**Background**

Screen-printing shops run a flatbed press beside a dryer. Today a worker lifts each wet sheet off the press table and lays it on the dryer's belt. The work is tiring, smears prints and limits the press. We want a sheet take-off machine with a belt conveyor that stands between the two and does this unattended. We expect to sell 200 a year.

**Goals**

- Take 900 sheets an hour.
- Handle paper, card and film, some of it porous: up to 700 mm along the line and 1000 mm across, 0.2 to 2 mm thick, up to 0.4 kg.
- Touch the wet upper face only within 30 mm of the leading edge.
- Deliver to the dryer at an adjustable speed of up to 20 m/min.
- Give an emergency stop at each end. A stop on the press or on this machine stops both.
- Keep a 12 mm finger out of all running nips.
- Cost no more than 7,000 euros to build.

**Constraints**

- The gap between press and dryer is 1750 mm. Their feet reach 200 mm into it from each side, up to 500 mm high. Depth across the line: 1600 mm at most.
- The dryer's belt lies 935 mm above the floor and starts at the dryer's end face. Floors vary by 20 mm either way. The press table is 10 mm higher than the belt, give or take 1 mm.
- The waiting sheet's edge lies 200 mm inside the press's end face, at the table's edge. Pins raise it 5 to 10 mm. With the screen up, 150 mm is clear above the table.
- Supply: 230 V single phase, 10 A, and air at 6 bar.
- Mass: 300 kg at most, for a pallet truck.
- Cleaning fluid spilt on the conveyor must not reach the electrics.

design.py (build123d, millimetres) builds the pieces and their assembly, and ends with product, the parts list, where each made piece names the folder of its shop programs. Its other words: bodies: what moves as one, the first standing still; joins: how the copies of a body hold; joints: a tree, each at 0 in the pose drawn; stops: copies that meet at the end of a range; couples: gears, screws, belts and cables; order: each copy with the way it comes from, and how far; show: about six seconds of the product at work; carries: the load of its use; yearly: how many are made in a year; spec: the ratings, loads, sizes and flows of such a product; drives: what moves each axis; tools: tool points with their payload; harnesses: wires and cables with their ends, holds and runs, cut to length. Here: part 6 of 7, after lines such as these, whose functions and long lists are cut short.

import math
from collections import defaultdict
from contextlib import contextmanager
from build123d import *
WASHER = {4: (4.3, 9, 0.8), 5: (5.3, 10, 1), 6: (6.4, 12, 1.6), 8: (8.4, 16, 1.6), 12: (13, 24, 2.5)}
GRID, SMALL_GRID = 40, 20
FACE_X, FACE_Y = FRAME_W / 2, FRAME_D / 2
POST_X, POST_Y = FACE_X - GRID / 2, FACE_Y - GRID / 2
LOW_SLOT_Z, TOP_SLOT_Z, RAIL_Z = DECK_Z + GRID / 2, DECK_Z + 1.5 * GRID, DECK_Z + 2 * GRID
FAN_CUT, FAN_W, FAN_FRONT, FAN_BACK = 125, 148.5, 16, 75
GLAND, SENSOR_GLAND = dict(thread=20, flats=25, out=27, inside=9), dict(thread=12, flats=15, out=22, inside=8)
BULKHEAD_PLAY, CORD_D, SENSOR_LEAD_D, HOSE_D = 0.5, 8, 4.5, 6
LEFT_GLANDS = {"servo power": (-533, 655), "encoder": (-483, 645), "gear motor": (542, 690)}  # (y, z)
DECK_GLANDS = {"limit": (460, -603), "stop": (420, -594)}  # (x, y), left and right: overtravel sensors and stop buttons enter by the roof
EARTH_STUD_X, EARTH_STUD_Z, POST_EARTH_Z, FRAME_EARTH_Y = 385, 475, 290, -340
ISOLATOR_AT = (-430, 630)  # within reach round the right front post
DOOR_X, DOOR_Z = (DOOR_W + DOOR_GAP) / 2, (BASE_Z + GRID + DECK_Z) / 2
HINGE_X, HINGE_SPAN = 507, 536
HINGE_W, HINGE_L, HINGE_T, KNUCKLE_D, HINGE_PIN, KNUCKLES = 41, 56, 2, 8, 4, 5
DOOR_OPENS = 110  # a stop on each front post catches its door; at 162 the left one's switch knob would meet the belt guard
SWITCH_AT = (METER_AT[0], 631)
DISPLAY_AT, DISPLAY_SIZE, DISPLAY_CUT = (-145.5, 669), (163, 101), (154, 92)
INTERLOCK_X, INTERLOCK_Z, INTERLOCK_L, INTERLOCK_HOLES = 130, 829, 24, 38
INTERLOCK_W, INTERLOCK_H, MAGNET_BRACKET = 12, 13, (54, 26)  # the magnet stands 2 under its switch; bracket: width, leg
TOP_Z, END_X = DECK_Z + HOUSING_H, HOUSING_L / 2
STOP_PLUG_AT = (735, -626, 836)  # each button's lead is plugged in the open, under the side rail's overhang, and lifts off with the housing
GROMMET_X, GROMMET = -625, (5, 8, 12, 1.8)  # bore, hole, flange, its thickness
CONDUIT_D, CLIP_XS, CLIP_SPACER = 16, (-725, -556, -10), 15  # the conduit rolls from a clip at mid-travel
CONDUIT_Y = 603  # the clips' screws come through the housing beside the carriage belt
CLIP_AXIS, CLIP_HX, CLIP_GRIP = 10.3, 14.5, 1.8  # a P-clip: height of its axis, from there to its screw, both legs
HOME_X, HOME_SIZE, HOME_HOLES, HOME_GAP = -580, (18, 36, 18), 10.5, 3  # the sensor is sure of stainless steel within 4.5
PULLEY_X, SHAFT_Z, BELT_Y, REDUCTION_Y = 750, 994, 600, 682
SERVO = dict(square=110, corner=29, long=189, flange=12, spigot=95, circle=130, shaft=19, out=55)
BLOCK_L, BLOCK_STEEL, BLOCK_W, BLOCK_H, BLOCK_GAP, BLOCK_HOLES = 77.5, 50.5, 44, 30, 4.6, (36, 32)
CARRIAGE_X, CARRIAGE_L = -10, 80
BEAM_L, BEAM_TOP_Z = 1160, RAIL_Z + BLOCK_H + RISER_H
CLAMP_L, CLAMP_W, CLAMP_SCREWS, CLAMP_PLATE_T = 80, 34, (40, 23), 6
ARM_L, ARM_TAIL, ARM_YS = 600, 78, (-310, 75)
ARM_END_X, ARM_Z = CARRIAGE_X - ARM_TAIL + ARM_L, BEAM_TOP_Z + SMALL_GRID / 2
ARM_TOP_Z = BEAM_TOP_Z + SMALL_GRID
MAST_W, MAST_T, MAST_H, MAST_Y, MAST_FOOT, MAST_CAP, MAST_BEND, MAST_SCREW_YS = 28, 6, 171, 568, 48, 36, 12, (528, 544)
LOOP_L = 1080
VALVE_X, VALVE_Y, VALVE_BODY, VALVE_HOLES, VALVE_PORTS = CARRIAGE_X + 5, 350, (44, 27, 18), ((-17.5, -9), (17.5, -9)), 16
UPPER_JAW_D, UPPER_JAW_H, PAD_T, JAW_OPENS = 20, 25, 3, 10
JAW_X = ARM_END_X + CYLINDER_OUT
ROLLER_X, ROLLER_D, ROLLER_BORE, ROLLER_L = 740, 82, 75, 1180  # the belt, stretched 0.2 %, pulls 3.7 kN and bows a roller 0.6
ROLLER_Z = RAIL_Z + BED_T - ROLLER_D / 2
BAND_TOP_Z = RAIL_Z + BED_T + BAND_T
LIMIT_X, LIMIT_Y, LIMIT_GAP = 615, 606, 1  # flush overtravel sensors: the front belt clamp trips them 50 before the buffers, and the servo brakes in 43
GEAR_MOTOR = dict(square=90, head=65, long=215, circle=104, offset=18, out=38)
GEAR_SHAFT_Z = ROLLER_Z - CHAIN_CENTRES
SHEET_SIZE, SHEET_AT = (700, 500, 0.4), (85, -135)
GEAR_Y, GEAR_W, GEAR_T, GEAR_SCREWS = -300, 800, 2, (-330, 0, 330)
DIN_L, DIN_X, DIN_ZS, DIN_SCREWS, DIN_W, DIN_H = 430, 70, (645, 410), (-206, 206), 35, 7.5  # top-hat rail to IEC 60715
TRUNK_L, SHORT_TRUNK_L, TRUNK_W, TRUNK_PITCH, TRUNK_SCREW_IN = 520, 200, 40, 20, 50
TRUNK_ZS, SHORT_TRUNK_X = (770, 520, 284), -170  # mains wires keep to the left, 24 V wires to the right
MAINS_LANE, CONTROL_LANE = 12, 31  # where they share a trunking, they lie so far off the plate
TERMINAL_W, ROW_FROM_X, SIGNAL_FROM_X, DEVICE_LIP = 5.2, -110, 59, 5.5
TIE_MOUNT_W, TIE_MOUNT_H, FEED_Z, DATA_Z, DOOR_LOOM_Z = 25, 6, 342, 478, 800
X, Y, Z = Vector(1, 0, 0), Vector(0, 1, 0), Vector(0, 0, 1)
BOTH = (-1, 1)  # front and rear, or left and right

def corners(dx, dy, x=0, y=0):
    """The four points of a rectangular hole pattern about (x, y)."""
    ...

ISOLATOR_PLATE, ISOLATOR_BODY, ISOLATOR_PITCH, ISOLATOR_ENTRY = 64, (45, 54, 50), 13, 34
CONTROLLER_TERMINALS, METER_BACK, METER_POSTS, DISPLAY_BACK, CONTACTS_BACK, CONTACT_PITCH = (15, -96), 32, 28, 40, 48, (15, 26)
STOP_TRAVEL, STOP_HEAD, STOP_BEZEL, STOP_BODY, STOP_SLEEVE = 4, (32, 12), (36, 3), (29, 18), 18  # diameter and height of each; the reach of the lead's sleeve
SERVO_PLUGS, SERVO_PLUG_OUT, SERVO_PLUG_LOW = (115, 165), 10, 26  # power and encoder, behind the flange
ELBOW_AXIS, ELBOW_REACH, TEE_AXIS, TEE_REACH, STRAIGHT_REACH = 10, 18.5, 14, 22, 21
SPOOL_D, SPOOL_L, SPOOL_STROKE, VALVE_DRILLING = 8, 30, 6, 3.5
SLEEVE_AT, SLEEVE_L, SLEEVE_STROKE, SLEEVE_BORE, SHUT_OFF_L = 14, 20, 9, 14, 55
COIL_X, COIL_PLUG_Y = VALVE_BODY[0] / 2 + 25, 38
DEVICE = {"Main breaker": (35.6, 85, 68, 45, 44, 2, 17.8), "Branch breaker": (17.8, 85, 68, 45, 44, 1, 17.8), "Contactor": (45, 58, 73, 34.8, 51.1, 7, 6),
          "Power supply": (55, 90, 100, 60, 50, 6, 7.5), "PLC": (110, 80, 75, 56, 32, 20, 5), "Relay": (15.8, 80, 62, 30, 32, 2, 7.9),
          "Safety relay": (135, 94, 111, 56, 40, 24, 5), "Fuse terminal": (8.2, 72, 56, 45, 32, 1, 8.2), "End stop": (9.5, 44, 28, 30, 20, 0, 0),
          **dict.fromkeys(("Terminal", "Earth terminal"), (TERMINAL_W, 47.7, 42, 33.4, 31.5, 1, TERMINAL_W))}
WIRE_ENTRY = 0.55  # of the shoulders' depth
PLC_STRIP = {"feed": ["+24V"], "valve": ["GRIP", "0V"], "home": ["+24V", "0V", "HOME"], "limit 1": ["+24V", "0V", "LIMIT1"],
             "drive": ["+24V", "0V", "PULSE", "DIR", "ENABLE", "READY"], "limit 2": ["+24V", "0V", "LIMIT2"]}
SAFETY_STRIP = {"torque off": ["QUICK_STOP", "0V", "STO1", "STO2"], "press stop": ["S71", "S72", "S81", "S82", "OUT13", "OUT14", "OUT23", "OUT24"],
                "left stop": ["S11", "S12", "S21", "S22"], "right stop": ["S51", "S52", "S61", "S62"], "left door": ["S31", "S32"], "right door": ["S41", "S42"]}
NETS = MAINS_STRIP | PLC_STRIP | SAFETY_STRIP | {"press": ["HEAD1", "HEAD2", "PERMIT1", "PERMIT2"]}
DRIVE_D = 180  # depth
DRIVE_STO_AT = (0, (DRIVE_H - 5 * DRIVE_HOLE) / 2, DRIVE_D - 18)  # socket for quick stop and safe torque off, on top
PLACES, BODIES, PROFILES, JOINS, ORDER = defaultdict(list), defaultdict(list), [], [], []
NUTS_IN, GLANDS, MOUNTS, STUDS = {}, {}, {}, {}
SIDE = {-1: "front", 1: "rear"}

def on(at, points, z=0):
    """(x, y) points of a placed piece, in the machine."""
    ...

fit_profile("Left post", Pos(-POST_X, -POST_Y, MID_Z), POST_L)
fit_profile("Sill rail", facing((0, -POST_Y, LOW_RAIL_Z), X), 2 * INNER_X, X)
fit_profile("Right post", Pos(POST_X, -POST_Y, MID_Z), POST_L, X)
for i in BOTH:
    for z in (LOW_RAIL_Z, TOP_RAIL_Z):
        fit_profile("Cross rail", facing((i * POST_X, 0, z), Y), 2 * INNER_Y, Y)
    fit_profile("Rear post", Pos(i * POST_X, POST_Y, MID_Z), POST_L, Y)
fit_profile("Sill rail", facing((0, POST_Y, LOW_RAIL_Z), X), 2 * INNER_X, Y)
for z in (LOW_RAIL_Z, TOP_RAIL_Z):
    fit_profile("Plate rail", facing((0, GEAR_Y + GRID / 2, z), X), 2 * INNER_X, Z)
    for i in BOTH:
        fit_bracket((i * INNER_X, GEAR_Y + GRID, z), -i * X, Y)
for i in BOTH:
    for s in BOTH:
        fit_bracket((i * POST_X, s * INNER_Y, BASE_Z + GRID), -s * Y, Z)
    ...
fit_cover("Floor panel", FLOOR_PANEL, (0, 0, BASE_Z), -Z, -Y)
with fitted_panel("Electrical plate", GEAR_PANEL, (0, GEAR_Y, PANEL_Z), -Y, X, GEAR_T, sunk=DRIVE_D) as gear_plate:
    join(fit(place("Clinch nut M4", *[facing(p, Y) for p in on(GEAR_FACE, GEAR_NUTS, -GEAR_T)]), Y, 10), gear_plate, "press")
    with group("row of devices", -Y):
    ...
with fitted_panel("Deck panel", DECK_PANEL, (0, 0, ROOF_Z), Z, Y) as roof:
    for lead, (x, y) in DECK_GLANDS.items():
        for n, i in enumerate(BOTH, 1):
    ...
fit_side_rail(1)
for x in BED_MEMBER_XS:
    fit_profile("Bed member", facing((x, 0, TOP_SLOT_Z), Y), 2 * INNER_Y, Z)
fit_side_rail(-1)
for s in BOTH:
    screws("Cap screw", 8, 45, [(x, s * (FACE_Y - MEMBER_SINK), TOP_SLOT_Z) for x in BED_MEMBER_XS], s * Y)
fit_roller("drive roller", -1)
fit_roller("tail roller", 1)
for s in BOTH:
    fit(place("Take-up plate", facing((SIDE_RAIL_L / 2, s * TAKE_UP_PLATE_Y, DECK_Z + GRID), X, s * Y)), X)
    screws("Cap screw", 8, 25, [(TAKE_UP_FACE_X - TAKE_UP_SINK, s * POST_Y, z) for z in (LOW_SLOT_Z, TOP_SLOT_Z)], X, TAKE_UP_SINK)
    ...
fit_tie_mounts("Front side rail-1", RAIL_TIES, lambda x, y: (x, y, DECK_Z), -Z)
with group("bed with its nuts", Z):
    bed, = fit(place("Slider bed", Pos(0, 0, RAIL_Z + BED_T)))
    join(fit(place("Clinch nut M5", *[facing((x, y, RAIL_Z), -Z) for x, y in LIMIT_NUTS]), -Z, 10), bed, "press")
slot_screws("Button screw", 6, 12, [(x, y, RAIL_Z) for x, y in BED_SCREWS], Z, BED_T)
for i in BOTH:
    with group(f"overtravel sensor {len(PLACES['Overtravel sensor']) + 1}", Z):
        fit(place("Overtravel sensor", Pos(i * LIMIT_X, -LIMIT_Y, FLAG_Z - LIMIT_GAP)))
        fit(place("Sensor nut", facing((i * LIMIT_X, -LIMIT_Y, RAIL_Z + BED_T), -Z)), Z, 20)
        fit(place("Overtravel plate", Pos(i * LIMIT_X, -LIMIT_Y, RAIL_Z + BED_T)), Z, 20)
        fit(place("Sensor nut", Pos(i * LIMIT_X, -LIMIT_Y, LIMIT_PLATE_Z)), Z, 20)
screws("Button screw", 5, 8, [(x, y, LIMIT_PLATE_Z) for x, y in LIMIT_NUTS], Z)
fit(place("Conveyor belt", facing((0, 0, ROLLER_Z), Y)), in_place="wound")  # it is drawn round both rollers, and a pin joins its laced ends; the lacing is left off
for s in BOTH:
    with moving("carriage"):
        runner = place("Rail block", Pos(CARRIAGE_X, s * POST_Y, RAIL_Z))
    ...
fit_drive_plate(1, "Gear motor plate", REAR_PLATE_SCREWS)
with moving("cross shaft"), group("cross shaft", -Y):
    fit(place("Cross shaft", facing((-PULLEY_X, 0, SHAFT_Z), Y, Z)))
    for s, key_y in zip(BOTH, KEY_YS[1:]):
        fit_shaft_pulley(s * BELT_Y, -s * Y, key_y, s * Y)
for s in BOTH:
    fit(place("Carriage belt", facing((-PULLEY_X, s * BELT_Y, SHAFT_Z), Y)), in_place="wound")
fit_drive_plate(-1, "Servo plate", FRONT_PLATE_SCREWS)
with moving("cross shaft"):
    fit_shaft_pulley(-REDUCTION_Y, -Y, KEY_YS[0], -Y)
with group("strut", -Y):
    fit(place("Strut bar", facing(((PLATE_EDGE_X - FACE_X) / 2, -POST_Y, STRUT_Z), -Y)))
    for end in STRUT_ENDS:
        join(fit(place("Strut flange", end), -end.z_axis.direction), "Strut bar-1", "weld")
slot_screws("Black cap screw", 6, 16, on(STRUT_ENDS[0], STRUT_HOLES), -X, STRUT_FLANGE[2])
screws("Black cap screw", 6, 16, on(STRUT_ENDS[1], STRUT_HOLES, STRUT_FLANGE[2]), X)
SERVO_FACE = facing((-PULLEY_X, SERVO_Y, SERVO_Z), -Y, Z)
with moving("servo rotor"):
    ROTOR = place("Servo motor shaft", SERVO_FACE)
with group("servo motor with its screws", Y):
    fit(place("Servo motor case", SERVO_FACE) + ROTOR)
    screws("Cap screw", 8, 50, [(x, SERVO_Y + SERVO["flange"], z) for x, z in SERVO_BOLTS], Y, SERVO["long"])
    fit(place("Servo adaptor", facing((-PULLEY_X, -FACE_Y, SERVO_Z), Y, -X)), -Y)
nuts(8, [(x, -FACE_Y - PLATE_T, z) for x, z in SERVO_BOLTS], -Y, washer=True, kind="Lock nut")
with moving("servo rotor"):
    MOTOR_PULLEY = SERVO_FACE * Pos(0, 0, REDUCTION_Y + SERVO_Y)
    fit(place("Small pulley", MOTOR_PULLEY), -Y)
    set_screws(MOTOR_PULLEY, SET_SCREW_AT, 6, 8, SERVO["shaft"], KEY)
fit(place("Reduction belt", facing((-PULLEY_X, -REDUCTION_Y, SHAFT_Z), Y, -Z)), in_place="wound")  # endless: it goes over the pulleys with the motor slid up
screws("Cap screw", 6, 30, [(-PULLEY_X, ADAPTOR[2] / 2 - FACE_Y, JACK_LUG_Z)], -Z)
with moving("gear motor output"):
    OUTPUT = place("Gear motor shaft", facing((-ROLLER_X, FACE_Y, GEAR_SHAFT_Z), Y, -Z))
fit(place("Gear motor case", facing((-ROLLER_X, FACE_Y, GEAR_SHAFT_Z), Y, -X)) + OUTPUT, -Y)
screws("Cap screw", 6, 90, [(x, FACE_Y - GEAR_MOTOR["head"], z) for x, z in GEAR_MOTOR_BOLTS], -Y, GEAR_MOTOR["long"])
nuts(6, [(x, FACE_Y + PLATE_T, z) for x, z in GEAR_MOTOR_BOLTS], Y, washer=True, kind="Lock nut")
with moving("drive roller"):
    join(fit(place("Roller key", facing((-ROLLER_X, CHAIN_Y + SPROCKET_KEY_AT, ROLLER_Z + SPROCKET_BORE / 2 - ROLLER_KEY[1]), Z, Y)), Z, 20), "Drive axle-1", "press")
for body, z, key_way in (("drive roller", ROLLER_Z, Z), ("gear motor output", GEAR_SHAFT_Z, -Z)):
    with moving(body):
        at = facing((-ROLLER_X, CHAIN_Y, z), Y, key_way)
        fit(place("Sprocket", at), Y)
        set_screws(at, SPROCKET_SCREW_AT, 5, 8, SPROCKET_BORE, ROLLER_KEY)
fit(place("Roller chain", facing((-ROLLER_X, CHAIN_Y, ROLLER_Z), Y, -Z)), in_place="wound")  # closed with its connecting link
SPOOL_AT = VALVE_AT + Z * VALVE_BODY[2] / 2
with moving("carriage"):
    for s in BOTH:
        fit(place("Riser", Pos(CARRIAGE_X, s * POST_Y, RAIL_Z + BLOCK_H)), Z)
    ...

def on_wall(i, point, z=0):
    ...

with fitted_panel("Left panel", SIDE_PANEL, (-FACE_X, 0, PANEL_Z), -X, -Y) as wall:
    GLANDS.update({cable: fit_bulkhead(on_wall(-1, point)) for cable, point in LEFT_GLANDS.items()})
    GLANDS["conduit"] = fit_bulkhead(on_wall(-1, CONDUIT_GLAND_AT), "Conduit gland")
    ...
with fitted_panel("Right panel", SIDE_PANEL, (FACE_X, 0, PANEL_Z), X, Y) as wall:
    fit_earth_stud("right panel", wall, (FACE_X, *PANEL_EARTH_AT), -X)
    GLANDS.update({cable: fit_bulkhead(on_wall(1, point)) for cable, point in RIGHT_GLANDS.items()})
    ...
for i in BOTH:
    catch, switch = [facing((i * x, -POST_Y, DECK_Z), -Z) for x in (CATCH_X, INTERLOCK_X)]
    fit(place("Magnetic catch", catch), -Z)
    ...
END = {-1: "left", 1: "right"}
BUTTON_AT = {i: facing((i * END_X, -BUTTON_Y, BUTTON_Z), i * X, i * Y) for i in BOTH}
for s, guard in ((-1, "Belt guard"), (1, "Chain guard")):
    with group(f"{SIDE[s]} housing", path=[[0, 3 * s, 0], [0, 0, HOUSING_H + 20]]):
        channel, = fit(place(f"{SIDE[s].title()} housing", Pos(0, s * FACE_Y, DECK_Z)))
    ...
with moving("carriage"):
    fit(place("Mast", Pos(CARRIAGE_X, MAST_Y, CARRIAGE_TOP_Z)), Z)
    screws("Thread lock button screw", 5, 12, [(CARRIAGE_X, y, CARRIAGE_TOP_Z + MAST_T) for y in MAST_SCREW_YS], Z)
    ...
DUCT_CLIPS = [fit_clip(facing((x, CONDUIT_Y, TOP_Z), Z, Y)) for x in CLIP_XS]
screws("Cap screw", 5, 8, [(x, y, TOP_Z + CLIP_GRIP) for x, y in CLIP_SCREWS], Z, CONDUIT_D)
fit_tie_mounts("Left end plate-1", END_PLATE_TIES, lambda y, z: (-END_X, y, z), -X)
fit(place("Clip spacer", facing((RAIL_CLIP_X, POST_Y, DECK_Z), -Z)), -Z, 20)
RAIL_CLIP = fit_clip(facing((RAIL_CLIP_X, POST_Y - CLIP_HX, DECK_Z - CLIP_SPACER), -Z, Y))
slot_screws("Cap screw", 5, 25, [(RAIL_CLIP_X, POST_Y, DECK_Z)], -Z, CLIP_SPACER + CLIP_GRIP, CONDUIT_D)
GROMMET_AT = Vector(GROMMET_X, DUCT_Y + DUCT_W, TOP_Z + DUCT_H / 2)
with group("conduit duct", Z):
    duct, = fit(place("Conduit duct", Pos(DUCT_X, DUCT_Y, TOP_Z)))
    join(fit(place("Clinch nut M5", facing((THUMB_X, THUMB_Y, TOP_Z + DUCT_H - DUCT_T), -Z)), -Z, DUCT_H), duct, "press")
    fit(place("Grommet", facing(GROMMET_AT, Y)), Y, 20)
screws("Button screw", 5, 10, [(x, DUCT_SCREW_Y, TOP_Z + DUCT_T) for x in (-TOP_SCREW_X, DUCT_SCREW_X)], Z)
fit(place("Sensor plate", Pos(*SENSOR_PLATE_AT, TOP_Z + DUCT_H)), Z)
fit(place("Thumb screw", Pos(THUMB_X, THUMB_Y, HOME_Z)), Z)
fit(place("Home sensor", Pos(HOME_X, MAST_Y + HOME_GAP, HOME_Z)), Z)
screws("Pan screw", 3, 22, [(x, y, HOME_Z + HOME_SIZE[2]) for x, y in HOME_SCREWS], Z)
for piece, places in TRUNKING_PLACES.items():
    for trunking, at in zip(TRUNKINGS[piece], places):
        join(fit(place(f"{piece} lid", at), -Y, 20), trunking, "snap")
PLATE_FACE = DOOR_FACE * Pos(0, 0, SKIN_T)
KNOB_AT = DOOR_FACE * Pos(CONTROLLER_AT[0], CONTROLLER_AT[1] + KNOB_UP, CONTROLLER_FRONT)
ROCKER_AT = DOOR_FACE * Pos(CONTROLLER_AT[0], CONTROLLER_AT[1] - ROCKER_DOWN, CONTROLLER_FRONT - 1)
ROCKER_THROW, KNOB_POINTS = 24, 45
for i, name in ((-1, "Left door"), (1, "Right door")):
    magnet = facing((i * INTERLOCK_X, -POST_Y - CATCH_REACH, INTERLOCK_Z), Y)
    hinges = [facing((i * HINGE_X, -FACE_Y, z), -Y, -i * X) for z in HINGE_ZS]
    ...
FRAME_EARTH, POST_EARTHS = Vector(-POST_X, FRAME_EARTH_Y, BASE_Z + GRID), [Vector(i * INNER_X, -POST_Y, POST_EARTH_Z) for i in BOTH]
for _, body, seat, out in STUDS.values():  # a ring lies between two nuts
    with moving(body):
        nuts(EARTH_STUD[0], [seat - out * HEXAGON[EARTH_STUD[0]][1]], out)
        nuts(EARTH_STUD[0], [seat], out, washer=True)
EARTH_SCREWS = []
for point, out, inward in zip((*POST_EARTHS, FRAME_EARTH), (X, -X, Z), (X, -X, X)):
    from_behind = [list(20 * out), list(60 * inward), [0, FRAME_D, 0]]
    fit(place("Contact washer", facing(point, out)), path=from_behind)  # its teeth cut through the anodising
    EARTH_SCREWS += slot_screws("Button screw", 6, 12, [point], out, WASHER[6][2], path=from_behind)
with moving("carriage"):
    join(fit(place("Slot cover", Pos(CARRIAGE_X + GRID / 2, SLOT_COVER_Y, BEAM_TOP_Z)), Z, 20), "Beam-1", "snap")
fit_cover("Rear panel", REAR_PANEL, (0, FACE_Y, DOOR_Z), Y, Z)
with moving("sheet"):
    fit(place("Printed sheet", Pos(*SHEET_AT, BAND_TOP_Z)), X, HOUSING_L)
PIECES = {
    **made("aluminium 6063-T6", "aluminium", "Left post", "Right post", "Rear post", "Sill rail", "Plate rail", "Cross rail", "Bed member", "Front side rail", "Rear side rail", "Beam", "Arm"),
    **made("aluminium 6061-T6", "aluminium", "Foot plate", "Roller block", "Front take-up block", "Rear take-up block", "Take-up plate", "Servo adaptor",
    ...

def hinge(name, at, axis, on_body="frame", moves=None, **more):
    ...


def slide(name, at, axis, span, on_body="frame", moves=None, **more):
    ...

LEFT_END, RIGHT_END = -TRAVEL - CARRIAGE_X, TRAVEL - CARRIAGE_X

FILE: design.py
PICK_X, REST_X = LIMIT_X - CLAMP_L / 2 - 10, HOME_X + MAST_W / 2  # the jaws close here, and the mast meets the home sensor there, both short of the overtravel sensors
# The carriage slows to the belt's speed and opens its jaws on the way. From DROP_X it sprints home, and gains 145 on the fastest belt: 26 free the sheet's edge
DROP_X = REST_X + 240
PIN_Y = -FACE_Y - KNUCKLE_D / 2
SHEET_RUN = SHEET_AT[0] + ROLLER_X - SHEET_SIZE[0] / 4
SHOW_BELT_SPEED, RELEASE_TIME = 200, 0.3  # mm/s, s


def work_cycle():
    """Reach, grip, draw, let go, run clear and return, while the belt runs on with the sheet before."""
    def jaws(shut):
        return {"front jaw": shut * JAW_OPENS, "rear jaw": shut * JAW_OPENS, "valve spool": shut * SPOOL_STROKE}

    steps, belt = [], 0
    for x, grip, seconds in ((PICK_X, {}, 1.2), (PICK_X, jaws(1), 0.3), (DROP_X + SHOW_BELT_SPEED * RELEASE_TIME, {}, 1.1),
                             (DROP_X, jaws(0), RELEASE_TIME), (REST_X, {}, 0.35), (CARRIAGE_X, {}, 1.2)):
        belt += SHOW_BELT_SPEED * seconds
        move = {"travel": x - CARRIAGE_X, **grip, "conveyor": round(math.degrees(2 * belt / ROLLER_D)), "sheet": min(round(belt), SHEET_RUN)}
        steps.append({"move": move, "seconds": seconds, "steady": bool(grip)})
    return steps


# ---------------------------------------------------------------- cables and hoses
# Supplies
#   mains      230 V 50 Hz, 5 A: cord 3 x 1.5, gland and main switch on the right panel, terminals, main breaker (C10), then two contactors in series and two branch breakers (C2)
#   control    24 V DC, 3 A: first branch breaker, power switch on the door, rail power supply, fuse 2 A
#   air        6 bar, 8 mm hose into the venting shut-off valve and the service unit, both outside the left panel; no air joint lies in the cabinet
# Loads and inputs
#   servo drive              contactors, poles 1 and 2          3 x 1.5; pulse, direction, enable and ready 6 x 0.25 screened
#   servo motor 0.75 kW      servo drive                        4 x 1 screened; its encoder 8 x 0.14 screened
#   speed controller         second branch breaker, poles 3     3 x 0.75 in the door's loom
#   gear motor 90 W          speed controller                   6 x 0.5 (two windings, tachometer, earth) in the door's loom
#   fan 19 W, voltmeter      power switch                       3 x 0.75, 2 x 0.75; the switch has 4 x 0.75 in the door's loom
#   gripper valve 3 W        PLC output                         2 x 0.5 in the conduit
#   gripper cylinders        valve                              6 mm hose in the conduit, then two 4 mm hoses
#   home sensor              PLC input                          3 x 0.34
#   overtravel sensors       limit inputs of the PLC's axis     3 x 0.34 each; they cut the pulses at once, and the drive stays enabled and brakes
#   two stop buttons         safety relay, two channels each    4 x 0.25 each; their M8 couplings under the side rail are parted to lift the front housing off
#   door interlocks          safety relay                       2 x 0.34 each
#   press: stop, both ways   safety relay, two channels each    8 x 0.5: the press's stop stops this machine, and two safe contacts stop the press
#   contactors' coils        safety relay, an output each       they drop both motors' mains; a start from the keypad closes them only if both mirror contacts are shut
#   quick stop, torque off   safety relay                       4 x 0.25 screened: the drive brakes the carriage in 0.06 s, and both STO channels open after 0.2 s
#   text display 4 W         PLC port                           5 x 0.25 screened, RS-232 and 24 V, in the door's loom
#   press: head up, permit   two interface relays               4 x 0.5, by a gland in the right panel
# Earth: the earth terminals grip their rail on the galvanised plate; wires go on to frame, doors, control plate, right panel, drive, power supply, fan and motors, one to a clamp.
# The slot nuts' ridges bond the profiles to each other, and a toothed washer each panel to them.
# The cables of motors and stop buttons pass their glands bare, and then get their plugs.
def end(copy, by, at, out, **more):
    return {"on": copy, "by": by, "at": list(at), "out": list(out), **{key: list(v) if isinstance(v, Vector) else v for key, v in more.items()}}


def hold(copy, at, along, how="by"):
    return {how: copy, "at": list(at), "along": list(along)}


def breakout(at, along=X):
    return {"at": list(at), "along": list(along)}


def where(copy, x=0, y=0, z=0):
    """A point of a copy, in the machine."""
    piece, _, number = copy.rpartition("-")
    return (PLACES[piece][int(number) - 1] * Pos(x, y, z)).position


def gland(name):
    return hold(GLANDS[name], where(GLANDS[name], z=GLAND["out"] / 3), where(GLANDS[name], z=1) - where(GLANDS[name]))


def clip(copy):
    return hold(copy, where(copy, z=CLIP_AXIS), where(copy, y=1) - where(copy))


def stud_ring(name, way):
    stud, _, seat, out = STUDS[name]
    return end(stud, "ring M5", seat, way, row=out)


def tie(mount, bundle, aside=0):
    return hold(mount, where(mount, aside, 0, TIE_MOUNT_H + bundle / 2), where(mount, y=1) - where(mount), "tie")


def ties(row, bundle, aside=0, first=1):
    """A hold on each mount of a row, from the first that is used."""
    return {f"{row} {k}": tie(mount, bundle, aside) for k, mount in enumerate(MOUNTS[row], 1) if k >= first}


def along(row, first=1, last=None):
    """A straight run over the ties of a row, with the lengths between them."""
    mounts, way = MOUNTS[row], [f"{row} {first}"]
    for k in range(first, last or len(mounts)):
        way += [round((where(mounts[k]) - where(mounts[k - 1])).length), f"{row} {k + 1}"]
    return way


def clamps(copies, side, first=1, count=None):
    """Ferrules in the upper (1) or lower (-1) side of rail devices that stand together, or in so many of their clamps from the first."""
    _, high, _, _, shoulder, each, pitch = DEVICE[copies[0].rpartition("-")[0]]
    count = count or each * len(copies)
    pins = [where(copies[0], (first + k - (each + 1) / 2) * pitch, side * high / 2, DEVICE_LIP + WIRE_ENTRY * shoulder) for k in range(count)]
    return end(copies[len(copies) // 2], "ferrule", (pins[0] + pins[-1]) / 2, side * Z, row=X, pins={str(k): list(p) for k, p in enumerate(pins, 1)}, fitted_in_place=True)


def cable(kind, d, start, to, nets=(), colours="", amps=0):
    cores = [[net, str(k), str(k), colour, amps * (net != "PE")] for k, (net, colour) in enumerate(zip(nets, colours.split()), 1)]
    return {"kind": kind, "d": d, "from": start, "to": to, **({"cores": cores} if cores else {"amps": amps} if amps else {})}


def strip(name):
    """Where a cable from outside the plate ends."""
    if name in TERMINALS:
        return clamps(TERMINALS[name], -1)
    device, side, cables = ("PLC-1", -1, list(PLC_STRIP)) if name in PLC_STRIP else ("Safety relay-1", 1, list(SAFETY_STRIP))
    return clamps([device], side, 1 + sum(len(NETS[other]) for other in cables[:cables.index(name)]), len(NETS[name]))


def wires(size, amps, *nets):
    """Each net is its name and the pins that it passes in turn; a pin in the middle takes a twin ferrule."""
    return [[net, a, b, size, amps] for net, *pins in nets for a, b in zip(pins, pins[1:])]


def on_plate(x, z, off=TRUNK_W / 2):
    return [x, GEAR_Y - GEAR_T - off, z]


def nearest_slot(terminal):
    return DIN_X + TRUNK_PITCH * round((terminal["at"][0] - DIN_X) / TRUNK_PITCH)


def trunking_of(name):
    """The safety relay's cables lie in the upper trunking, other signals in the lowest."""
    return 0 if name in SAFETY_STRIP else 2


def to_strip(name, side, up, off=TRUNK_W / 2, ease=10):
    """The way of a signal cable: into the left or right end of its trunking, along its own lane, and through a slot to its terminals."""
    x, z = nearest_slot(strip(name)), TRUNK_ZS[trunking_of(name)]
    return [on_plate(DIN_X + side * TRUNK_L / 2, z + up, off), on_plate(x + side * ease, z + up, off), on_plate(x, z - strip(name)["out"][2] * TRUNK_W / 2, 24)]


def dressed(start, at, points, to, holds, trunking=None):
    way = [Vector(p) for p in (at, *points, holds[to]["at"])]
    return {"via": [start, round(sum((b - a).length for a, b in zip(way, way[1:]))), *points, to], "dressed": True, **({"in": trunking} if trunking else {})}


def into_trunking(name, ends, z, off, to, holds):
    """From an end through the nearest slot of the trunking at z, and along it to a breakout."""
    at, out, slot = Vector(ends[name]["at"]), Vector(ends[name]["out"]), nearest_slot(ends[name])
    return dressed(name, at + 5 * out, [list(at + 22 * out), on_plate(slot, z - 25 * out.Z, max(off, TRUNK_W / 2)), on_plate(slot, z, off)], to, holds)


def trunking_wiring(level, ends, names, off):
    """Breakouts and dressed runs from these ends into the upper or the middle trunking, so far off its floor; the breakouts count from the right."""
    n = ("upper", "middle").index(level)
    z, slots = TRUNK_ZS[n], sorted({nearest_slot(ends[name]) for name in names}, reverse=True)
    holds = {f"{level} {k}": breakout(on_plate(slot - TRUNK_PITCH, z, off)) for k, slot in enumerate(slots[1:], 1)}
    row = list(holds)
    runs = [dressed(a, holds[a]["at"], [], b, holds, TRUNKINGS["Trunking"][n]) for a, b in zip(row, row[1:])]
    return holds, runs + [into_trunking(name, ends, z, off, row[max(slots.index(nearest_slot(ends[name])) - 1, 0)], holds) for name in names]


def drive_socket(by, x, y, sunk=2):
    return end("Servo drive housing-1", by, where("Servo drive housing-1", x, y, DRIVE_D - sunk), -Y, row=Z, fitted_in_place=True)


def contacts(copy, out):
    """Ferrules in the back of a contact block; pins 1 and 2 are one contact, 3 and 4 the other."""
    pins = [where(copy, x, y, -CONTACTS_BACK) for x, y in corners(*CONTACT_PITCH)]
    return end(copy, "ferrule", (pins[0] + pins[-1]) / 2, out, row=Z, pins={str(k): list(p) for k, p in enumerate(pins, 1)}, fitted_in_place=True)


def isolator_clamps(side):
    """Ferrules in the upper (1) or lower (-1) side of the main switch."""
    pins = [where("Main switch body-1", n * ISOLATOR_PITCH, side * ISOLATOR_BODY[1] / 2, -ISOLATOR_ENTRY) for n in (-1, 0, 1)]
    return end("Main switch body-1", "ferrule", pins[1], side * Z, row=Y, pins={str(k): list(p) for k, p in enumerate(pins, 1)}, fitted_in_place=True)


def mains_wiring():
    ends = {**{name: clamps(TERMINALS[name], 1) for name in ("servo", "feeder", "fan")}, "door": clamps(TERMINALS["belt"] + TERMINALS["switch"], 1),
            **{f"{name} {way}": clamps([copy], side * turn, count=poles) for way, side in (("in", 1), ("out", -1)) for name, copy, turn, poles in (
                ("main", "Main breaker-1", -1, 2), ("control", "Branch breaker-1", 1, 1), ("conveyor", "Branch breaker-2", 1, 1),
                ("first", "Contactor-1", 1, 3), ("second", "Contactor-2", 1, 3))},
            "supply": clamps(["Power supply-1"], -1, count=3)}
    upper = ["main out", "control in", "conveyor in", "first in", "second in"]
    holds, runs = trunking_wiring("upper", ends, upper, MAINS_LANE)
    middle, more_runs = trunking_wiring("middle", ends, [name for name in ends if name not in upper], MAINS_LANE)
    top, bottom = list(holds)[-1], list(middle)[-1]
    riser = dressed(top, holds[top]["at"], [on_plate(SHORT_TRUNK_X, z, MAINS_LANE) for z in TRUNK_ZS[:2]], bottom, middle, "Short trunking-1")
    return {"name": "Mains wiring", "after": WIRED_AFTER, "ends": ends, "holds": holds | middle, "runs": [*runs, riser, *more_runs],
            "wires": [*wires("1.5 mm2 black", 5, ("L", "feeder.1", "main in.1"), ("L1", "main out.1", "control in.1", "conveyor in.1", "first in.1"),
                             ("L2", "first out.1", "second in.1"), ("L_SERVO", "second out.1", "servo.1")),
                      *wires("1.5 mm2 blue", 5, ("N", "feeder.2", "main in.2"), ("N1", "first in.2", "main out.2", "door.2"),
                             ("N2", "first out.2", "second in.2"), ("N_SERVO", "second out.2", "servo.2")),
                      *wires("1.5 mm2 black", 0.8, ("L_BRANCH", "conveyor out.1", "first in.3"), ("L_BRANCH2", "first out.3", "second in.3"), ("L_BELT", "second out.3", "door.1")),
                      *wires("1.5 mm2 red", 0.6, ("L_CONTROL", "control out.1", "door.6"), ("L_ON", "fan.1", "supply.1")),
                      *wires("1.5 mm2 blue", 0.6, ("N_ON", "fan.2", "supply.2")), *wires("1.5 mm2 green-yellow", 0, ("PE", "fan.3", "supply.3"))]}


def motor_plug(out, mates):
    """Half of the inline pair between the gear motor's lead and its extension cable."""
    at = (where(MOUNTS["motor"][0], z=12) + where(MOUNTS["motor"][1], z=12)) / 2
    return {"by": "Mini-Fit 2x3", "at": list(at), "out": list(out), "row": list(Z), "mates": mates, "fitted_in_place": out == Y}


def door_loom():
    """Four cables cross the left door's hinge in one spiral wrap."""
    door_y = where(MOUNTS["door"][0], z=TIE_MOUNT_H + 12).Y
    ends = {"belt strip": strip("belt"), "switch strip": strip("switch"), "switch": contacts("Power contact block-1", Y),
            "meter": end("Voltmeter-1", "ferrule", where("Voltmeter-1", z=-METER_BACK), Y, row=X, pitch=METER_POSTS),
            "speed in": end("Speed controller-1", "ferrule", where("Speed controller-1", 12, *CONTROLLER_TERMINALS), Z, row=X, pitch=7.5),
            "speed out": end("Speed controller-1", "Mini-Fit 2x3", where("Speed controller-1", -12, *CONTROLLER_TERMINALS), Z, row=X),
            "motor": motor_plug(-Y, "Gear motor.plug"),
            "display": end("Text display-1", "D-sub 9", where("Text display-1", 0, (DISPLAY_CUT[1] - 1) / 2, 10 - DISPLAY_BACK), Z, row=X),
            "port": end("PLC-1", "D-sub 9", where("PLC-1", -30, 0, DEVICE_LIP + DEVICE["PLC"][2]), -Y, row=X)}
    holds = {**ties("motor", 7, first=2), **ties("left feed", 10, -4), **ties("data", 5), **ties("loom", 15), **ties("hinge", 15),
             "door 1": tie(MOUNTS["door"][0], 6), "door 2": tie(MOUNTS["door"][1], 10), "corner": breakout((-420, door_y, DOOR_LOOM_Z))}
    runs = [["motor", 111, *along("motor", 2), 141, "loom 1"],
            ["port", 250, [85, -460, 430], [60, -380, DATA_Z], *along("data"), 255, [-500, -335, 500], "loom 1"],
            ["belt strip", 150, "left feed 2"], ["switch strip", 170, "left feed 2"], {"via": ["loom 1", 370, [-465, -335, 500], [-440, -320, 380], *along("left feed")], "cover": "ties"},
            {"via": [*along("loom"), 315, [-505, -605, 535], [-480, -625, 620], "hinge 1", 93, "corner"], "cover": "spiral"},
            ["corner", 71, "door 2", 131, [-285, -640, DOOR_LOOM_Z], "door 1", 110, "display"], ["door 2", 305, [-300, -600, 770], [-283, -540, 660], "switch"], ["switch", 90, "meter"],
            ["corner", 205, [-375, -610, 805], "speed in"], ["corner", 190, [-385, -610, 800], "speed out"]]
    return {"name": "Door loom", "after": DOORS_WIRED_AFTER, "ends": ends, "holds": holds, "runs": runs,
            "wires": [*wires("0.75 mm2 red", 0.01, ("L_ON", "switch.4", "meter.1")), *wires("0.75 mm2 blue", 0.01, ("N_ON", "switch.2", "meter.2"))],
            "cables": [cable("3x0.75 flex cable", 5.7, "belt strip", "speed in", NETS["belt"], MAINS_CORES, 0.8),
                       cable("4x0.75 flex cable", 6.2, "switch strip", "switch", NETS["switch"], "blue grey brown black", 0.6),
                       cable("6x0.5 flex cable", 7, "speed out", "motor", *GEAR_MOTOR_CORES, 0.8),
                       cable("screened flex RS-232 cable with 24 V", 5, "port", "display", amps=0.17)]}


def control_wiring():
    """A contactor has its coil on pins 1 and 2, and its mirror contact on 3 and 4."""
    ends = {"first": clamps(["Contactor-1"], -1, 4, 4), "second": clamps(["Contactor-2"], -1, 4, 4), "supply": clamps(["Power supply-1"], -1, 4, 3),
            "fuse": clamps(["Fuse terminal-1"], 1), "PLC": clamps(["PLC-1"], 1, 12, 8), "safety": clamps(["Safety relay-1"], -1, 12, 9), "relays": clamps(TERMINALS["press"], 1)}
    holds, runs = trunking_wiring("middle", ends, list(ends)[1:], CONTROL_LANE)
    runs.append(into_trunking("first", ends, TRUNK_ZS[1], CONTROL_LANE, list(holds)[-1], holds))
    return {"name": "Control wiring", "after": WIRED_AFTER, "ends": ends, "holds": holds, "runs": runs,
            "wires": [*wires("1 mm2 red", 1, ("+24V_SUPPLY", "supply.3", "fuse.1"), ("+24V", "PLC.2", "safety.1"), ("+24V", "PLC.5", "relays.1")),
                      *wires("1 mm2 white", 1, ("0V", "supply.1", "safety.2"), ("0V", "safety.7", "second.2", "first.2"), ("0V", "supply.2", "PLC.1"), ("0V", "PLC.8", "relays.4")),
                      *wires("1 mm2 violet", 0.15, ("SAFE", "safety.3", "PLC.3"), ("START", "PLC.4", "safety.4"), ("COIL1", "safety.5", "first.1"), ("COIL2", "safety.6", "second.1"),
                             ("MIRROR_OUT", "safety.8", "first.3"), ("MIRROR_LINK", "first.4", "second.3"), ("MIRROR_IN", "second.4", "safety.9"),
                             ("HEAD_UP", "relays.2", "PLC.6"), ("PERMIT", "PLC.7", "relays.3"))]}


def stop_plug(i, out, mates, **more):
    """Half of the inline pair between the left (-1) or right stop button's lead and the safety loom."""
    x, y, z = STOP_PLUG_AT
    return {"by": "M8 4", "at": [i * x, y, z], "out": list(out), "mates": mates, **more}


def stop_lead(n, i):
    """It is tied to the housing's end plate on the bench, and hangs down past the roller block to its plug."""
    mount, = MOUNTS[f"{END[i]} button"]
    return {"name": f"{END[i].title()} stop lead", "after": mount,
            "ends": {"button": end(f"Stop contact block-{n}", "lead", where(f"Stop contact block-{n}", 0, -STOP_SLEEVE, -STOP_BODY[1] / 2), -Z),
                     "plug": stop_plug(i, i * X, f"Safety loom.{END[i]} stop", after=WIRED_AFTER)},
            "holds": {"plate": tie(mount, 5)},
            "runs": [["button", 29, "plate", 180, [i * 805, -604, 930], [i * 803, -606, 865], "plug"]],
            "cables": [cable("4x0.25 cable", SENSOR_LEAD_D, "button", "plug", NETS[f"{END[i]} stop"], SIGNAL_CORES, 0.02)]}


def safety_loom():
    """Both doors' interlocks and both stop buttons' plugs: under the roof and on to the safety relay."""
    units = {"left door": 120, "right door": 100, "left stop": 140, "right stop": 120}  # from the fork to their clamps
    ends = {f"{name} strip": strip(name) for name in units}
    holds = {**ties("roof", 8), **ties("roof side", 11), **ties("side rail", 5), "plate": tie(MOUNTS["safety"][1], 11, 5), "fork": breakout(on_plate(DIN_X + DIN_L / 2, TRUNK_ZS[0] - 4))}
    runs = [["left door", 170, [-70, -625, 812], "roof 3"], ["right door", 200, [200, -625, 812], "roof 5"],
            ["gland 1", 168, [-400, -580, 778], "roof 1"], ["gland 2", 220, [425, -570, 775], "roof side 1"],
            {"via": [*along("roof"), 230, [405, -520, 812], "roof side 1", 170, [430, -335, 778], "plate", 87, "fork"], "cover": "ties"},
            *[["fork", length, to_strip(name, 1, 0)[-1], f"{name} strip"] for name, length in units.items()]]
    for n, i in enumerate(BOTH, 1):
        x, y = DECK_GLANDS["stop"]
        ends[f"{END[i]} door"] = end(f"Door switch-{n}", "lead", where(f"Door switch-{n}", INTERLOCK_L / 2, 0, INTERLOCK_H - 3), X)
        ends[f"{END[i]} stop"] = stop_plug(i, -i * X, f"{END[i].title()} stop lead.plug", fitted_in_place=True)
        holds |= {f"deck {n}": tie(MOUNTS["deck"][n - 1], 5, 4), f"gland {n}": gland(f"stop {n}")}
        runs.append([f"{END[i]} stop", 52, f"side rail {n}", 140, [i * 595, -604, 834], f"deck {n}", 145, [i * (x + 20), y + 2, 856], f"gland {n}"])
    return {"name": "Safety loom", "after": WIRED_AFTER, "ends": ends, "holds": holds, "runs": runs,
            "cables": [*[cable("4x0.25 cable", SENSOR_LEAD_D, name, f"{name} strip", NETS[name], SIGNAL_CORES, 0.02) for name in ("left stop", "right stop")],
                       *[cable("2x0.34 cable", SENSOR_LEAD_D, name, f"{name} strip", NETS[name], SENSOR_CORES, 0.02) for name in ("left door", "right door")]]}


def carriage_loom():
    """The valve's hose and lead run in the rolling conduit; the home sensor's lead joins them inside the duct."""
    ends = {"air": end("Outlet fitting-1", "fitting", where("Outlet fitting-1", z=STRAIGHT_REACH), -Y),
            "valve": end("Valve fitting-1", "fitting", where("Valve fitting-1", z=STRAIGHT_REACH), Y),
            "coil": end("Valve coil-1", "lead", where("Valve coil-1", COIL_X, COIL_PLUG_Y, VALVE_BODY[2] / 2), Y),
            "home": end("Home sensor-1", "M8 3", where("Home sensor-1", 0, HOME_SIZE[1], HOME_SIZE[2] / 3), Y, fitted_in_place=True),
            "valve strip": strip("valve"), "home strip": strip("home")}
    holds = {**ties("beam", 10, first=2), "mast foot": hold("Mast-1", (CARRIAGE_X - MAST_W / 2 - 5, MAST_Y - 6, 1062), Z, "tie"), "mast": clip(MAST_CLIP),
             **{name: clip(copy) for name, copy in zip(("rail", "duct in", "duct out", "middle"), (RAIL_CLIP, *DUCT_CLIPS))},
             "joint": breakout((JOINT_X, CONDUIT_Y, TOP_Z + CLIP_AXIS)), **ties("end plate", CONDUIT_D + 1), "gland": gland("conduit"), "hose gland": gland("hose"),
             **ties("carriage drop", 11), **ties("carriage", 11), "plate": tie(MOUNTS["signals"][0], 10, 4), "fork": breakout(on_plate(SIGNAL_FROM_X - 26, TRUNK_ZS[2] + 4))}
    runs = [["valve", 86, "beam 2"], ["coil", 103, "beam 2"], ["beam 2", 125, "mast foot", 140, [CARRIAGE_X - 42, 592, 1118], "mast"],
            {"via": ["mast", LOOP_L, *LOOP, "middle", CLIP_XS[2] - CLIP_XS[1], "duct out", CLIP_XS[1] - JOINT_X, "joint", JOINT_X - CLIP_XS[0], "duct in",
                     258, [-810, CONDUIT_Y, 1064], [-846, 606, 1005], "end plate 1", 168, [-816, 620, 837], "rail", 220, "gland"], "cover": "conduit 12"},
            {"via": ["gland", 210, [-490, 560, 720], *along("carriage drop"), 155, *along("carriage"), 350, [-485, -230, 370], [-440, -315, 300], "plate",
                     408, on_plate(DIN_X - TRUNK_L / 2, TRUNK_ZS[2] + 4), "fork"], "cover": "ties"},
            ["carriage 2", 160, [-500, 275, 420], "hose gland", 165, [-605, 290, 425], "air"],
            ["fork", 124, to_strip("valve", -1, 0)[-1], "valve strip"], ["fork", 138, to_strip("home", -1, 0)[-1], "home strip"],
            ["home", 195, [HOME_X - 20, 678, 1078], list(GROMMET_AT + 8 * Y), list(GROMMET_AT - 6 * Y), "joint"]]
    return {"name": "Carriage", "after": WIRED_AFTER, "ends": ends, "holds": holds, "runs": runs,
            "cables": [cable("black PU hose 6x4", HOSE_D, "air", "valve"), cable("2x0.5 flex cable", 4.5, "valve strip", "coil", NETS["valve"], "brown blue", 0.13),
                       cable("3x0.34 cable", SENSOR_LEAD_D, "home", "home strip", NETS["home"], SENSOR_CORES, 0.02)]}

def gripper_hose(n, side, length):
    """From one side of the tee along a top slot of the beam, and out along that side of an arm."""
    y, slot = ARM_YS[n - 1] + side * (SMALL_GRID / 2 + 2), CARRIAGE_X + side * GRID / 2
    in_slot, root, tip = BEAM_TOP_Z - 7, 100, 350
    return {"name": f"Gripper hose {n}", "after": WIRED_AFTER,
            "ends": {"tee": end("Branch tee-1", "fitting", where("Branch tee-1", side * TEE_REACH, 0, TEE_AXIS), side * X),
                     "elbow": end(f"Throttle elbow-{n}", "fitting", where(f"Throttle elbow-{n}", ELBOW_REACH, 0, ELBOW_AXIS), -X)},
            "holds": {"beam": tie(MOUNTS["beam"][0], 4, -2.2 * side), **{name: hold(f"Arm-{n}", (at, y, ARM_Z), X, "tie") for name, at in (("root", root), ("tip", tip))}},
            "runs": [["tee", 125, "beam", length, [slot, 150, BEAM_TOP_Z], [slot, 110, in_slot], [slot, y + 45 + side * 50, in_slot],
                      [slot + 12, y + side * 32, BEAM_TOP_Z + 6], [55, y + side * 5, ARM_Z], "root", tip - root + 1, "tip",
                      205, [430, y + side * 2, ARM_Z - 16], [475, y + side * 2, ARM_Z + 20], "elbow"]],
            "cables": [cable("black PU hose 4x2.5", 4, "tee", "elbow")]}


def servo_cable(name, plug, socket, behind, lengths, way, kind, d, *cores, amps):
    at = where("Servo motor case-1", -SERVO_PLUG_LOW, -SERVO["square"] / 2 - SERVO_PLUG_OUT, -behind)
    return {"name": name.capitalize(),
            "ends": {"motor": end("Servo motor case-1", plug, at, X, row=Y, exit=X.rotate(Axis.Y, 50)), "drive": socket},
            "holds": {"gland": gland(name)},
            "runs": [["motor", lengths[0], "gland", lengths[1], way, "drive"]],
            "cables": [cable(kind, d, "motor", "drive", *cores, amps=amps)]}


def field_cable(title, name, unit, holds, way, kind, d, colours, amps, laid=()):
    """A cable from a unit to its clamps on the plate; a signal cable is laid in a trunking from its last hold on."""
    runs = [["unit", *way], {"via": [way[-1], *laid, "strip"], "dressed": True, "in": TRUNKINGS["Trunking"][trunking_of(name)]}] if laid else [["unit", *way, "strip"]]
    return {"name": title, "after": WIRED_AFTER, "ends": {"unit": unit, "strip": strip(name)}, "holds": holds, "runs": runs,
            "cables": [cable(kind, d, "unit", "strip", NETS[name], colours, amps)]}


def feeder():
    """From the main switch to the terminals; the earth wire of the panel that carries the switch runs beside it, to a terminal of its own."""
    harness = field_cable("Feeder", "feeder", isolator_clamps(-1), ties("feeder", CORD_D + 2) | ties("right feed", CORD_D + 2, 4),
                          [132, "feeder 1", 308, [500, -395, 380], *along("right feed"), 103], "3x1.5 cable", CORD_D, MAINS_CORES, 5)
    harness["ends"]["stud"] = stud_ring("right panel", -Z)
    harness["runs"].append(["stud", 105, "feeder 1"])
    return harness | {"wires": wires("1.5 mm2 green-yellow", 0, ("PE", "strip.4", "stud.1"))}


def overtravel_cable(n, side, wall_ties, down_the_wall, aside, length):
    name, (x, y) = f"limit {n}", DECK_GLANDS["limit"]
    return field_cable(f"Overtravel {n}", name, end(f"Overtravel sensor-{n}", "lead", where(f"Overtravel sensor-{n}", z=-50), -Z),
                       {"deck": tie(MOUNTS["deck"][n - 1], 5, -4), "gland": gland(name), **wall_ties, "plate": tie(MOUNTS["signals"][n - 1], 5, aside)},
                       [135, [side * 606, y, 843], "deck", 105, [side * (x + 18), y, 853], "gland", *down_the_wall, "plate"],
                       "3x0.34 cable", SENSOR_LEAD_D, SENSOR_CORES, 0.02, [length, *to_strip(name, side, aside - 3)])


def single_wire(name, ends, holds, way, net="PE", size="2.5 mm2 flex green-yellow", amps=0):
    return {"name": name, "after": DOORS_WIRED_AFTER, "ends": dict(zip("ab", ends)), "holds": holds, "runs": [["a", *way, "b"]], "wires": wires(size, amps, (net, "a.1", "b.1"))}


def door_strap(name, i):
    n = (i + 1) // 2
    ends = [stud_ring(f"{END[i]} door", -Z), end(EARTH_SCREWS[n], "ring M6", POST_EARTHS[n] - i * X * WASHER[6][2], -Z, row=-i * X)]
    return single_wire(name, ends, {}, [370, [i * 410, -635, POST_EARTH_Z - 20], [i * 460, -630, POST_EARTH_Z - 70]])


WIRED_AFTER, DOORS_WIRED_AFTER = "Home sensor-1", HINGE_SCREWS[-1]
MAINS_CORES, SENSOR_CORES, SIGNAL_CORES = "brown blue green-yellow", "brown blue black", "brown white green yellow grey pink blue red"
GEAR_MOTOR_CORES = ("M_COMMON", "M_MAIN", "M_AUXILIARY", "TACHO1", "TACHO2", "PE"), "blue black brown white grey green-yellow"
LOOP = [[150, 617, 1205], [340, 615, 1238], [425, 613, 1226], [476, 611, 1170], [468, 609, 1103], [404, 607, 1061], [200, 605, 1059]]
JOINT_X = GROMMET_X - 60
HARNESSES = [
    {"name": "Mains cord", "after": WIRED_AFTER,
     "ends": {"supply": {"by": "open", "at": [590, 470, 5], "out": [0, -1, 0]}, "switch": isolator_clamps(1)}, "holds": {"gland": gland("mains")},
     "runs": [["supply", 1130, [630, 180, 150], [695, -90, 395], [705, -230, 535], "gland", 272, [485, -350, 700], "switch"]],
     "cables": [cable("3x1.5 mains cable", CORD_D, "supply", "switch", ("L_IN", "N_IN", "PE"), MAINS_CORES, 5)]},
    feeder(),
    mains_wiring(),
    control_wiring(),
    single_wire("Fuse link", [clamps(["Fuse terminal-1"], -1), strip("feed")], {}, [70, on_plate(SIGNAL_FROM_X + 5, 338, 38)], "+24V", "0.75 mm2 red", 1),
    field_cable("Drive supply", "servo", drive_socket("pluggable 5.08 3", -14, 15, 7), {"plate": tie(MOUNTS["drive"][1], CORD_D)},
                [480, [-285, -550, 660], [-235, -535, 660], [-220, -450, 580], [-215, -345, 510], "plate", 270, [-190, -350, 335], [-125, -345, 315]], "3x1.5 cable", CORD_D, MAINS_CORES, 5),
    door_loom(),
    carriage_loom(),
    {"name": "Gear motor", "after": WIRED_AFTER,
     "ends": {"motor": end("Gear motor case-1", "lead", where("Gear motor case-1", -67, -GEAR_MOTOR["offset"], LEFT_GLANDS["gear motor"][0] - FACE_Y), X),
              "plug": motor_plug(Y, "Door loom.motor")},
     "holds": {"gland": gland("gear motor"), "wall": tie(MOUNTS["motor"][0], 7)},
     "runs": [["motor", 137, "gland", 295, [-500, 505, 645], "wall", 111, "plug"]],
     "cables": [cable("6x0.5 cable", 7, "plug", "motor", *GEAR_MOTOR_CORES, 0.8)]},
    field_cable("Fan", "fan", end("Filter fan-1", "lead", where("Filter fan-1", 0, (FAN_CUT - 1) / 2, 15 - FAN_BACK), Z), ties("right feed", 6, -4),
                [215, *along("right feed"), 125], "3x0.75 cable", 5.7, MAINS_CORES, 0.12),
    safety_loom(),
    stop_lead(1, -1),
    stop_lead(2, 1),
    field_cable("Press signals", "press", {"by": "open", "at": [735, 250, 5], "out": [0, -1, 0]},
                {"gland": gland("press"), **ties("press", 7), **ties("press run", 7), "plate": tie(MOUNTS["signals"][1], 7, 9)},
                [820, [715, 70, 80], [675, -15, 320], [645, -65, 540], "gland", 187, [495, -70, 585], *along("press"), 172, "press run 1", 240, [470, -295, 290], "plate", 260, *to_strip("press", 1, 10, 14, 40)],
                "4x0.5 cable", 7, SIGNAL_CORES, 0.1),
    field_cable("Press stop", "press stop", {"by": "open", "at": [690, 200, 5], "out": [0, -1, 0]}, {"gland": gland("press stop"), "plate": tie(MOUNTS["safety"][1], 8, -6)},
                [860, [680, 0, 100], [660, -115, 340], [640, -165, 540], "gland", 310, [475, -215, 660], [440, -295, 755], "plate", 280, *to_strip("press stop", 1, 10, 14, 40)],
                "8x0.5 cable", 7.6, SIGNAL_CORES, 0.1),
    field_cable("Torque off", "torque off", end("Servo drive housing-1", "pluggable 3.81 4", where("Servo drive housing-1", *DRIVE_STO_AT), Z, row=X),
                {"plate": tie(MOUNTS["safety"][0], 6)}, [230, [-290, -420, 775], [-280, -340, 772], "plate"], "4x0.25 screened cable", 5.3, SIGNAL_CORES, 0.05,
                [452, *to_strip("torque off", -1, 12, CONTROL_LANE, 0)[:2], on_plate(nearest_slot(strip("torque off")), 728, CONTROL_LANE)]),
    field_cable("Drive signals", "drive", drive_socket("D-sub 15", 14, 7), {"plate": tie(MOUNTS["drive"][0], 6)},
                [410, [-262, -560, 590], [-262, -420, 520], "plate"], "6x0.25 screened cable", 6, SIGNAL_CORES, 0.05,
                [602, on_plate(where(MOUNTS["drive"][0]).X, TRUNK_ZS[2] - 12, 30), *to_strip("drive", -1, -12, 30, 0)[:2]]),
    overtravel_cable(1, -1, ties("limit", 5), [340, "limit 1", 525, [-505, -295, 610], [-480, -285, 420], [-440, -310, 295]], -4, 570),
    overtravel_cable(2, 1, ties("right limit", 5), [335, [475, -570, 765], *along("right limit"), 290, [495, -335, 350], [440, -322, 288]], -9, 310),
    single_wire("Frame earth", [end(EARTH_SCREWS[2], "ring M6", FRAME_EARTH + Z * WASHER[6][2], X, row=Z), strip("frame")], ties("left feed", 4, 5), [310, *along("left feed"), 138]),
    door_strap("Left door earth", -1),
    door_strap("Right door earth", 1),
    single_wire("Control plate earth", [stud_ring("control plate", -Z), stud_ring("under the controls", Z)], {}, [105]),
    gripper_hose(1, 1, 600),
    gripper_hose(2, -1, 335),
    servo_cable("servo power", "M17 4", drive_socket("pluggable 5.08 4", -14, -20, 7), SERVO_PLUGS[0], (96, 305), [-370, -550, 615],
                "4x1 screened cable", 8, ("U", "V", "W", "PE"), "brown black grey green-yellow", amps=4),
    servo_cable("encoder", "M17 8", drive_socket("D-sub 9", 14, -46), SERVO_PLUGS[1], (103, 345), [-350, -565, 585],
                "8x0.14 screened cable, twisted pairs", 7, ("ENC_5V", "ENC_0V", "A+", "A-", "B+", "B-", "Z+", "Z-"), SIGNAL_CORES, amps=0.1),
]

product = {
    "name": "Sheet take-off robot with belt conveyor",
    "yearly": 200,
    "pieces": PIECES,
    "bodies": dict(BODIES),
    "joins": JOINS,
    # What is set and then screwed tight (belt and chain tension, arms, home sensor, feet) is listed as fixed
    "joints": [
        slide("travel", (CARRIAGE_X, -POST_Y, RAIL_Z + BLOCK_H), X, (LEFT_END, RIGHT_END), moves="carriage"),
        *[slide(f"{SIDE[s]} jaw", (JAW_X, y, ARM_TOP_Z), -Z, (0, JAW_OPENS), "carriage") for s, y in zip(BOTH, ARM_YS)],
        hinge("cross shaft", (-PULLEY_X, 0, SHAFT_Z), -Y),
        hinge("servo rotor", SERVO_FACE.position, -Y),
        *[hinge(f"{SIDE[s]} idler", (PULLEY_X, s * BELT_Y, SHAFT_Z), -Y) for s in BOTH],
        hinge("conveyor", (-ROLLER_X, 0, ROLLER_Z), -Y, moves="drive roller"),
        hinge("tail roller", (ROLLER_X, 0, ROLLER_Z), -Y),
        hinge("gear motor output", (-ROLLER_X, FACE_Y, GEAR_SHAFT_Z), -Y),
        slide("sheet", (*SHEET_AT, BAND_TOP_Z), -X, (0, SHEET_RUN), loose=True),  # it lies free on the belt, which takes it along by friction
        # The catches hold the doors only when shut; open, they swing freely as far as their stops
        hinge("left door", (-HINGE_X, PIN_Y, DOOR_Z), -Z, range=[0, DOOR_OPENS], holds_by=["Magnetic catch-1", "Strike-1"]),
        hinge("right door", (HINGE_X, PIN_Y, DOOR_Z), Z, range=[0, DOOR_OPENS], holds_by=["Magnetic catch-2", "Strike-2"]),
        hinge("power knob", on(PLATE_FACE, [SWITCH_AT])[0], -Y, "left door", range=[0, 90], holds_by=["Power switch bezel-1", "Power switch knob-1"]),
        hinge("speed knob", KNOB_AT.position, -Y, "left door", range=[-90, 180], holds_by=["Speed controller-1", "Speed knob-1"]),
        hinge("run rocker", ROCKER_AT.position, X, "left door", range=[0, ROCKER_THROW], holds_by=["Speed controller-1", "Run rocker-1"]),
        hinge("main switch", on_wall(1, ISOLATOR_AT).position, X, range=[0, 90], holds_by=["Main switch plate-1", "Main switch handle-1"]),
        *[slide(f"{END[i]} stop", BUTTON_AT[i].position, -i * X, (0, STOP_TRAVEL), holds_by=[f"Emergency stop bezel-{n}", f"Emergency stop button-{n}"]) for n, i in enumerate(BOTH, 1)],
        slide("valve spool", SPOOL_AT, -X, (0, SPOOL_STROKE), "carriage"),
        slide("air shut-off", SHUT_OFF.position, Y, (0, SLEEVE_STROKE), holds_by=["Shut-off valve-1", "Shut-off sleeve-1"]),
    ],
    "stops": [
        {"joint": "travel", "at": LEFT_END, "between": ["Riser-1", "Buffer-4"]},
        {"joint": "travel", "at": RIGHT_END, "between": ["Riser-1", "Buffer-1"]},
        *[{"joint": f"{SIDE[s]} jaw", "at": JAW_OPENS, "between": [f"Jaw pad-{n}", f"Lower jaw-{n}"]} for n, s in enumerate(BOTH, 1)],
        *[{"joint": f"{SIDE[s]} jaw", "at": 0, "between": [f"Cylinder rod-{n}", f"Cylinder body-{n}"]} for n, s in enumerate(BOTH, 1)],
        *[{"joint": name, "at": 0, "between": [f"Strike-{n}", f"Magnetic catch-{n}"]} for n, name in enumerate(("left door", "right door"), 1)],
        *[{"joint": name, "at": DOOR_OPENS, "between": [f"{name.capitalize()}-1", f"Door stop-{n}"]} for n, name in enumerate(("left door", "right door"), 1)],
    ],
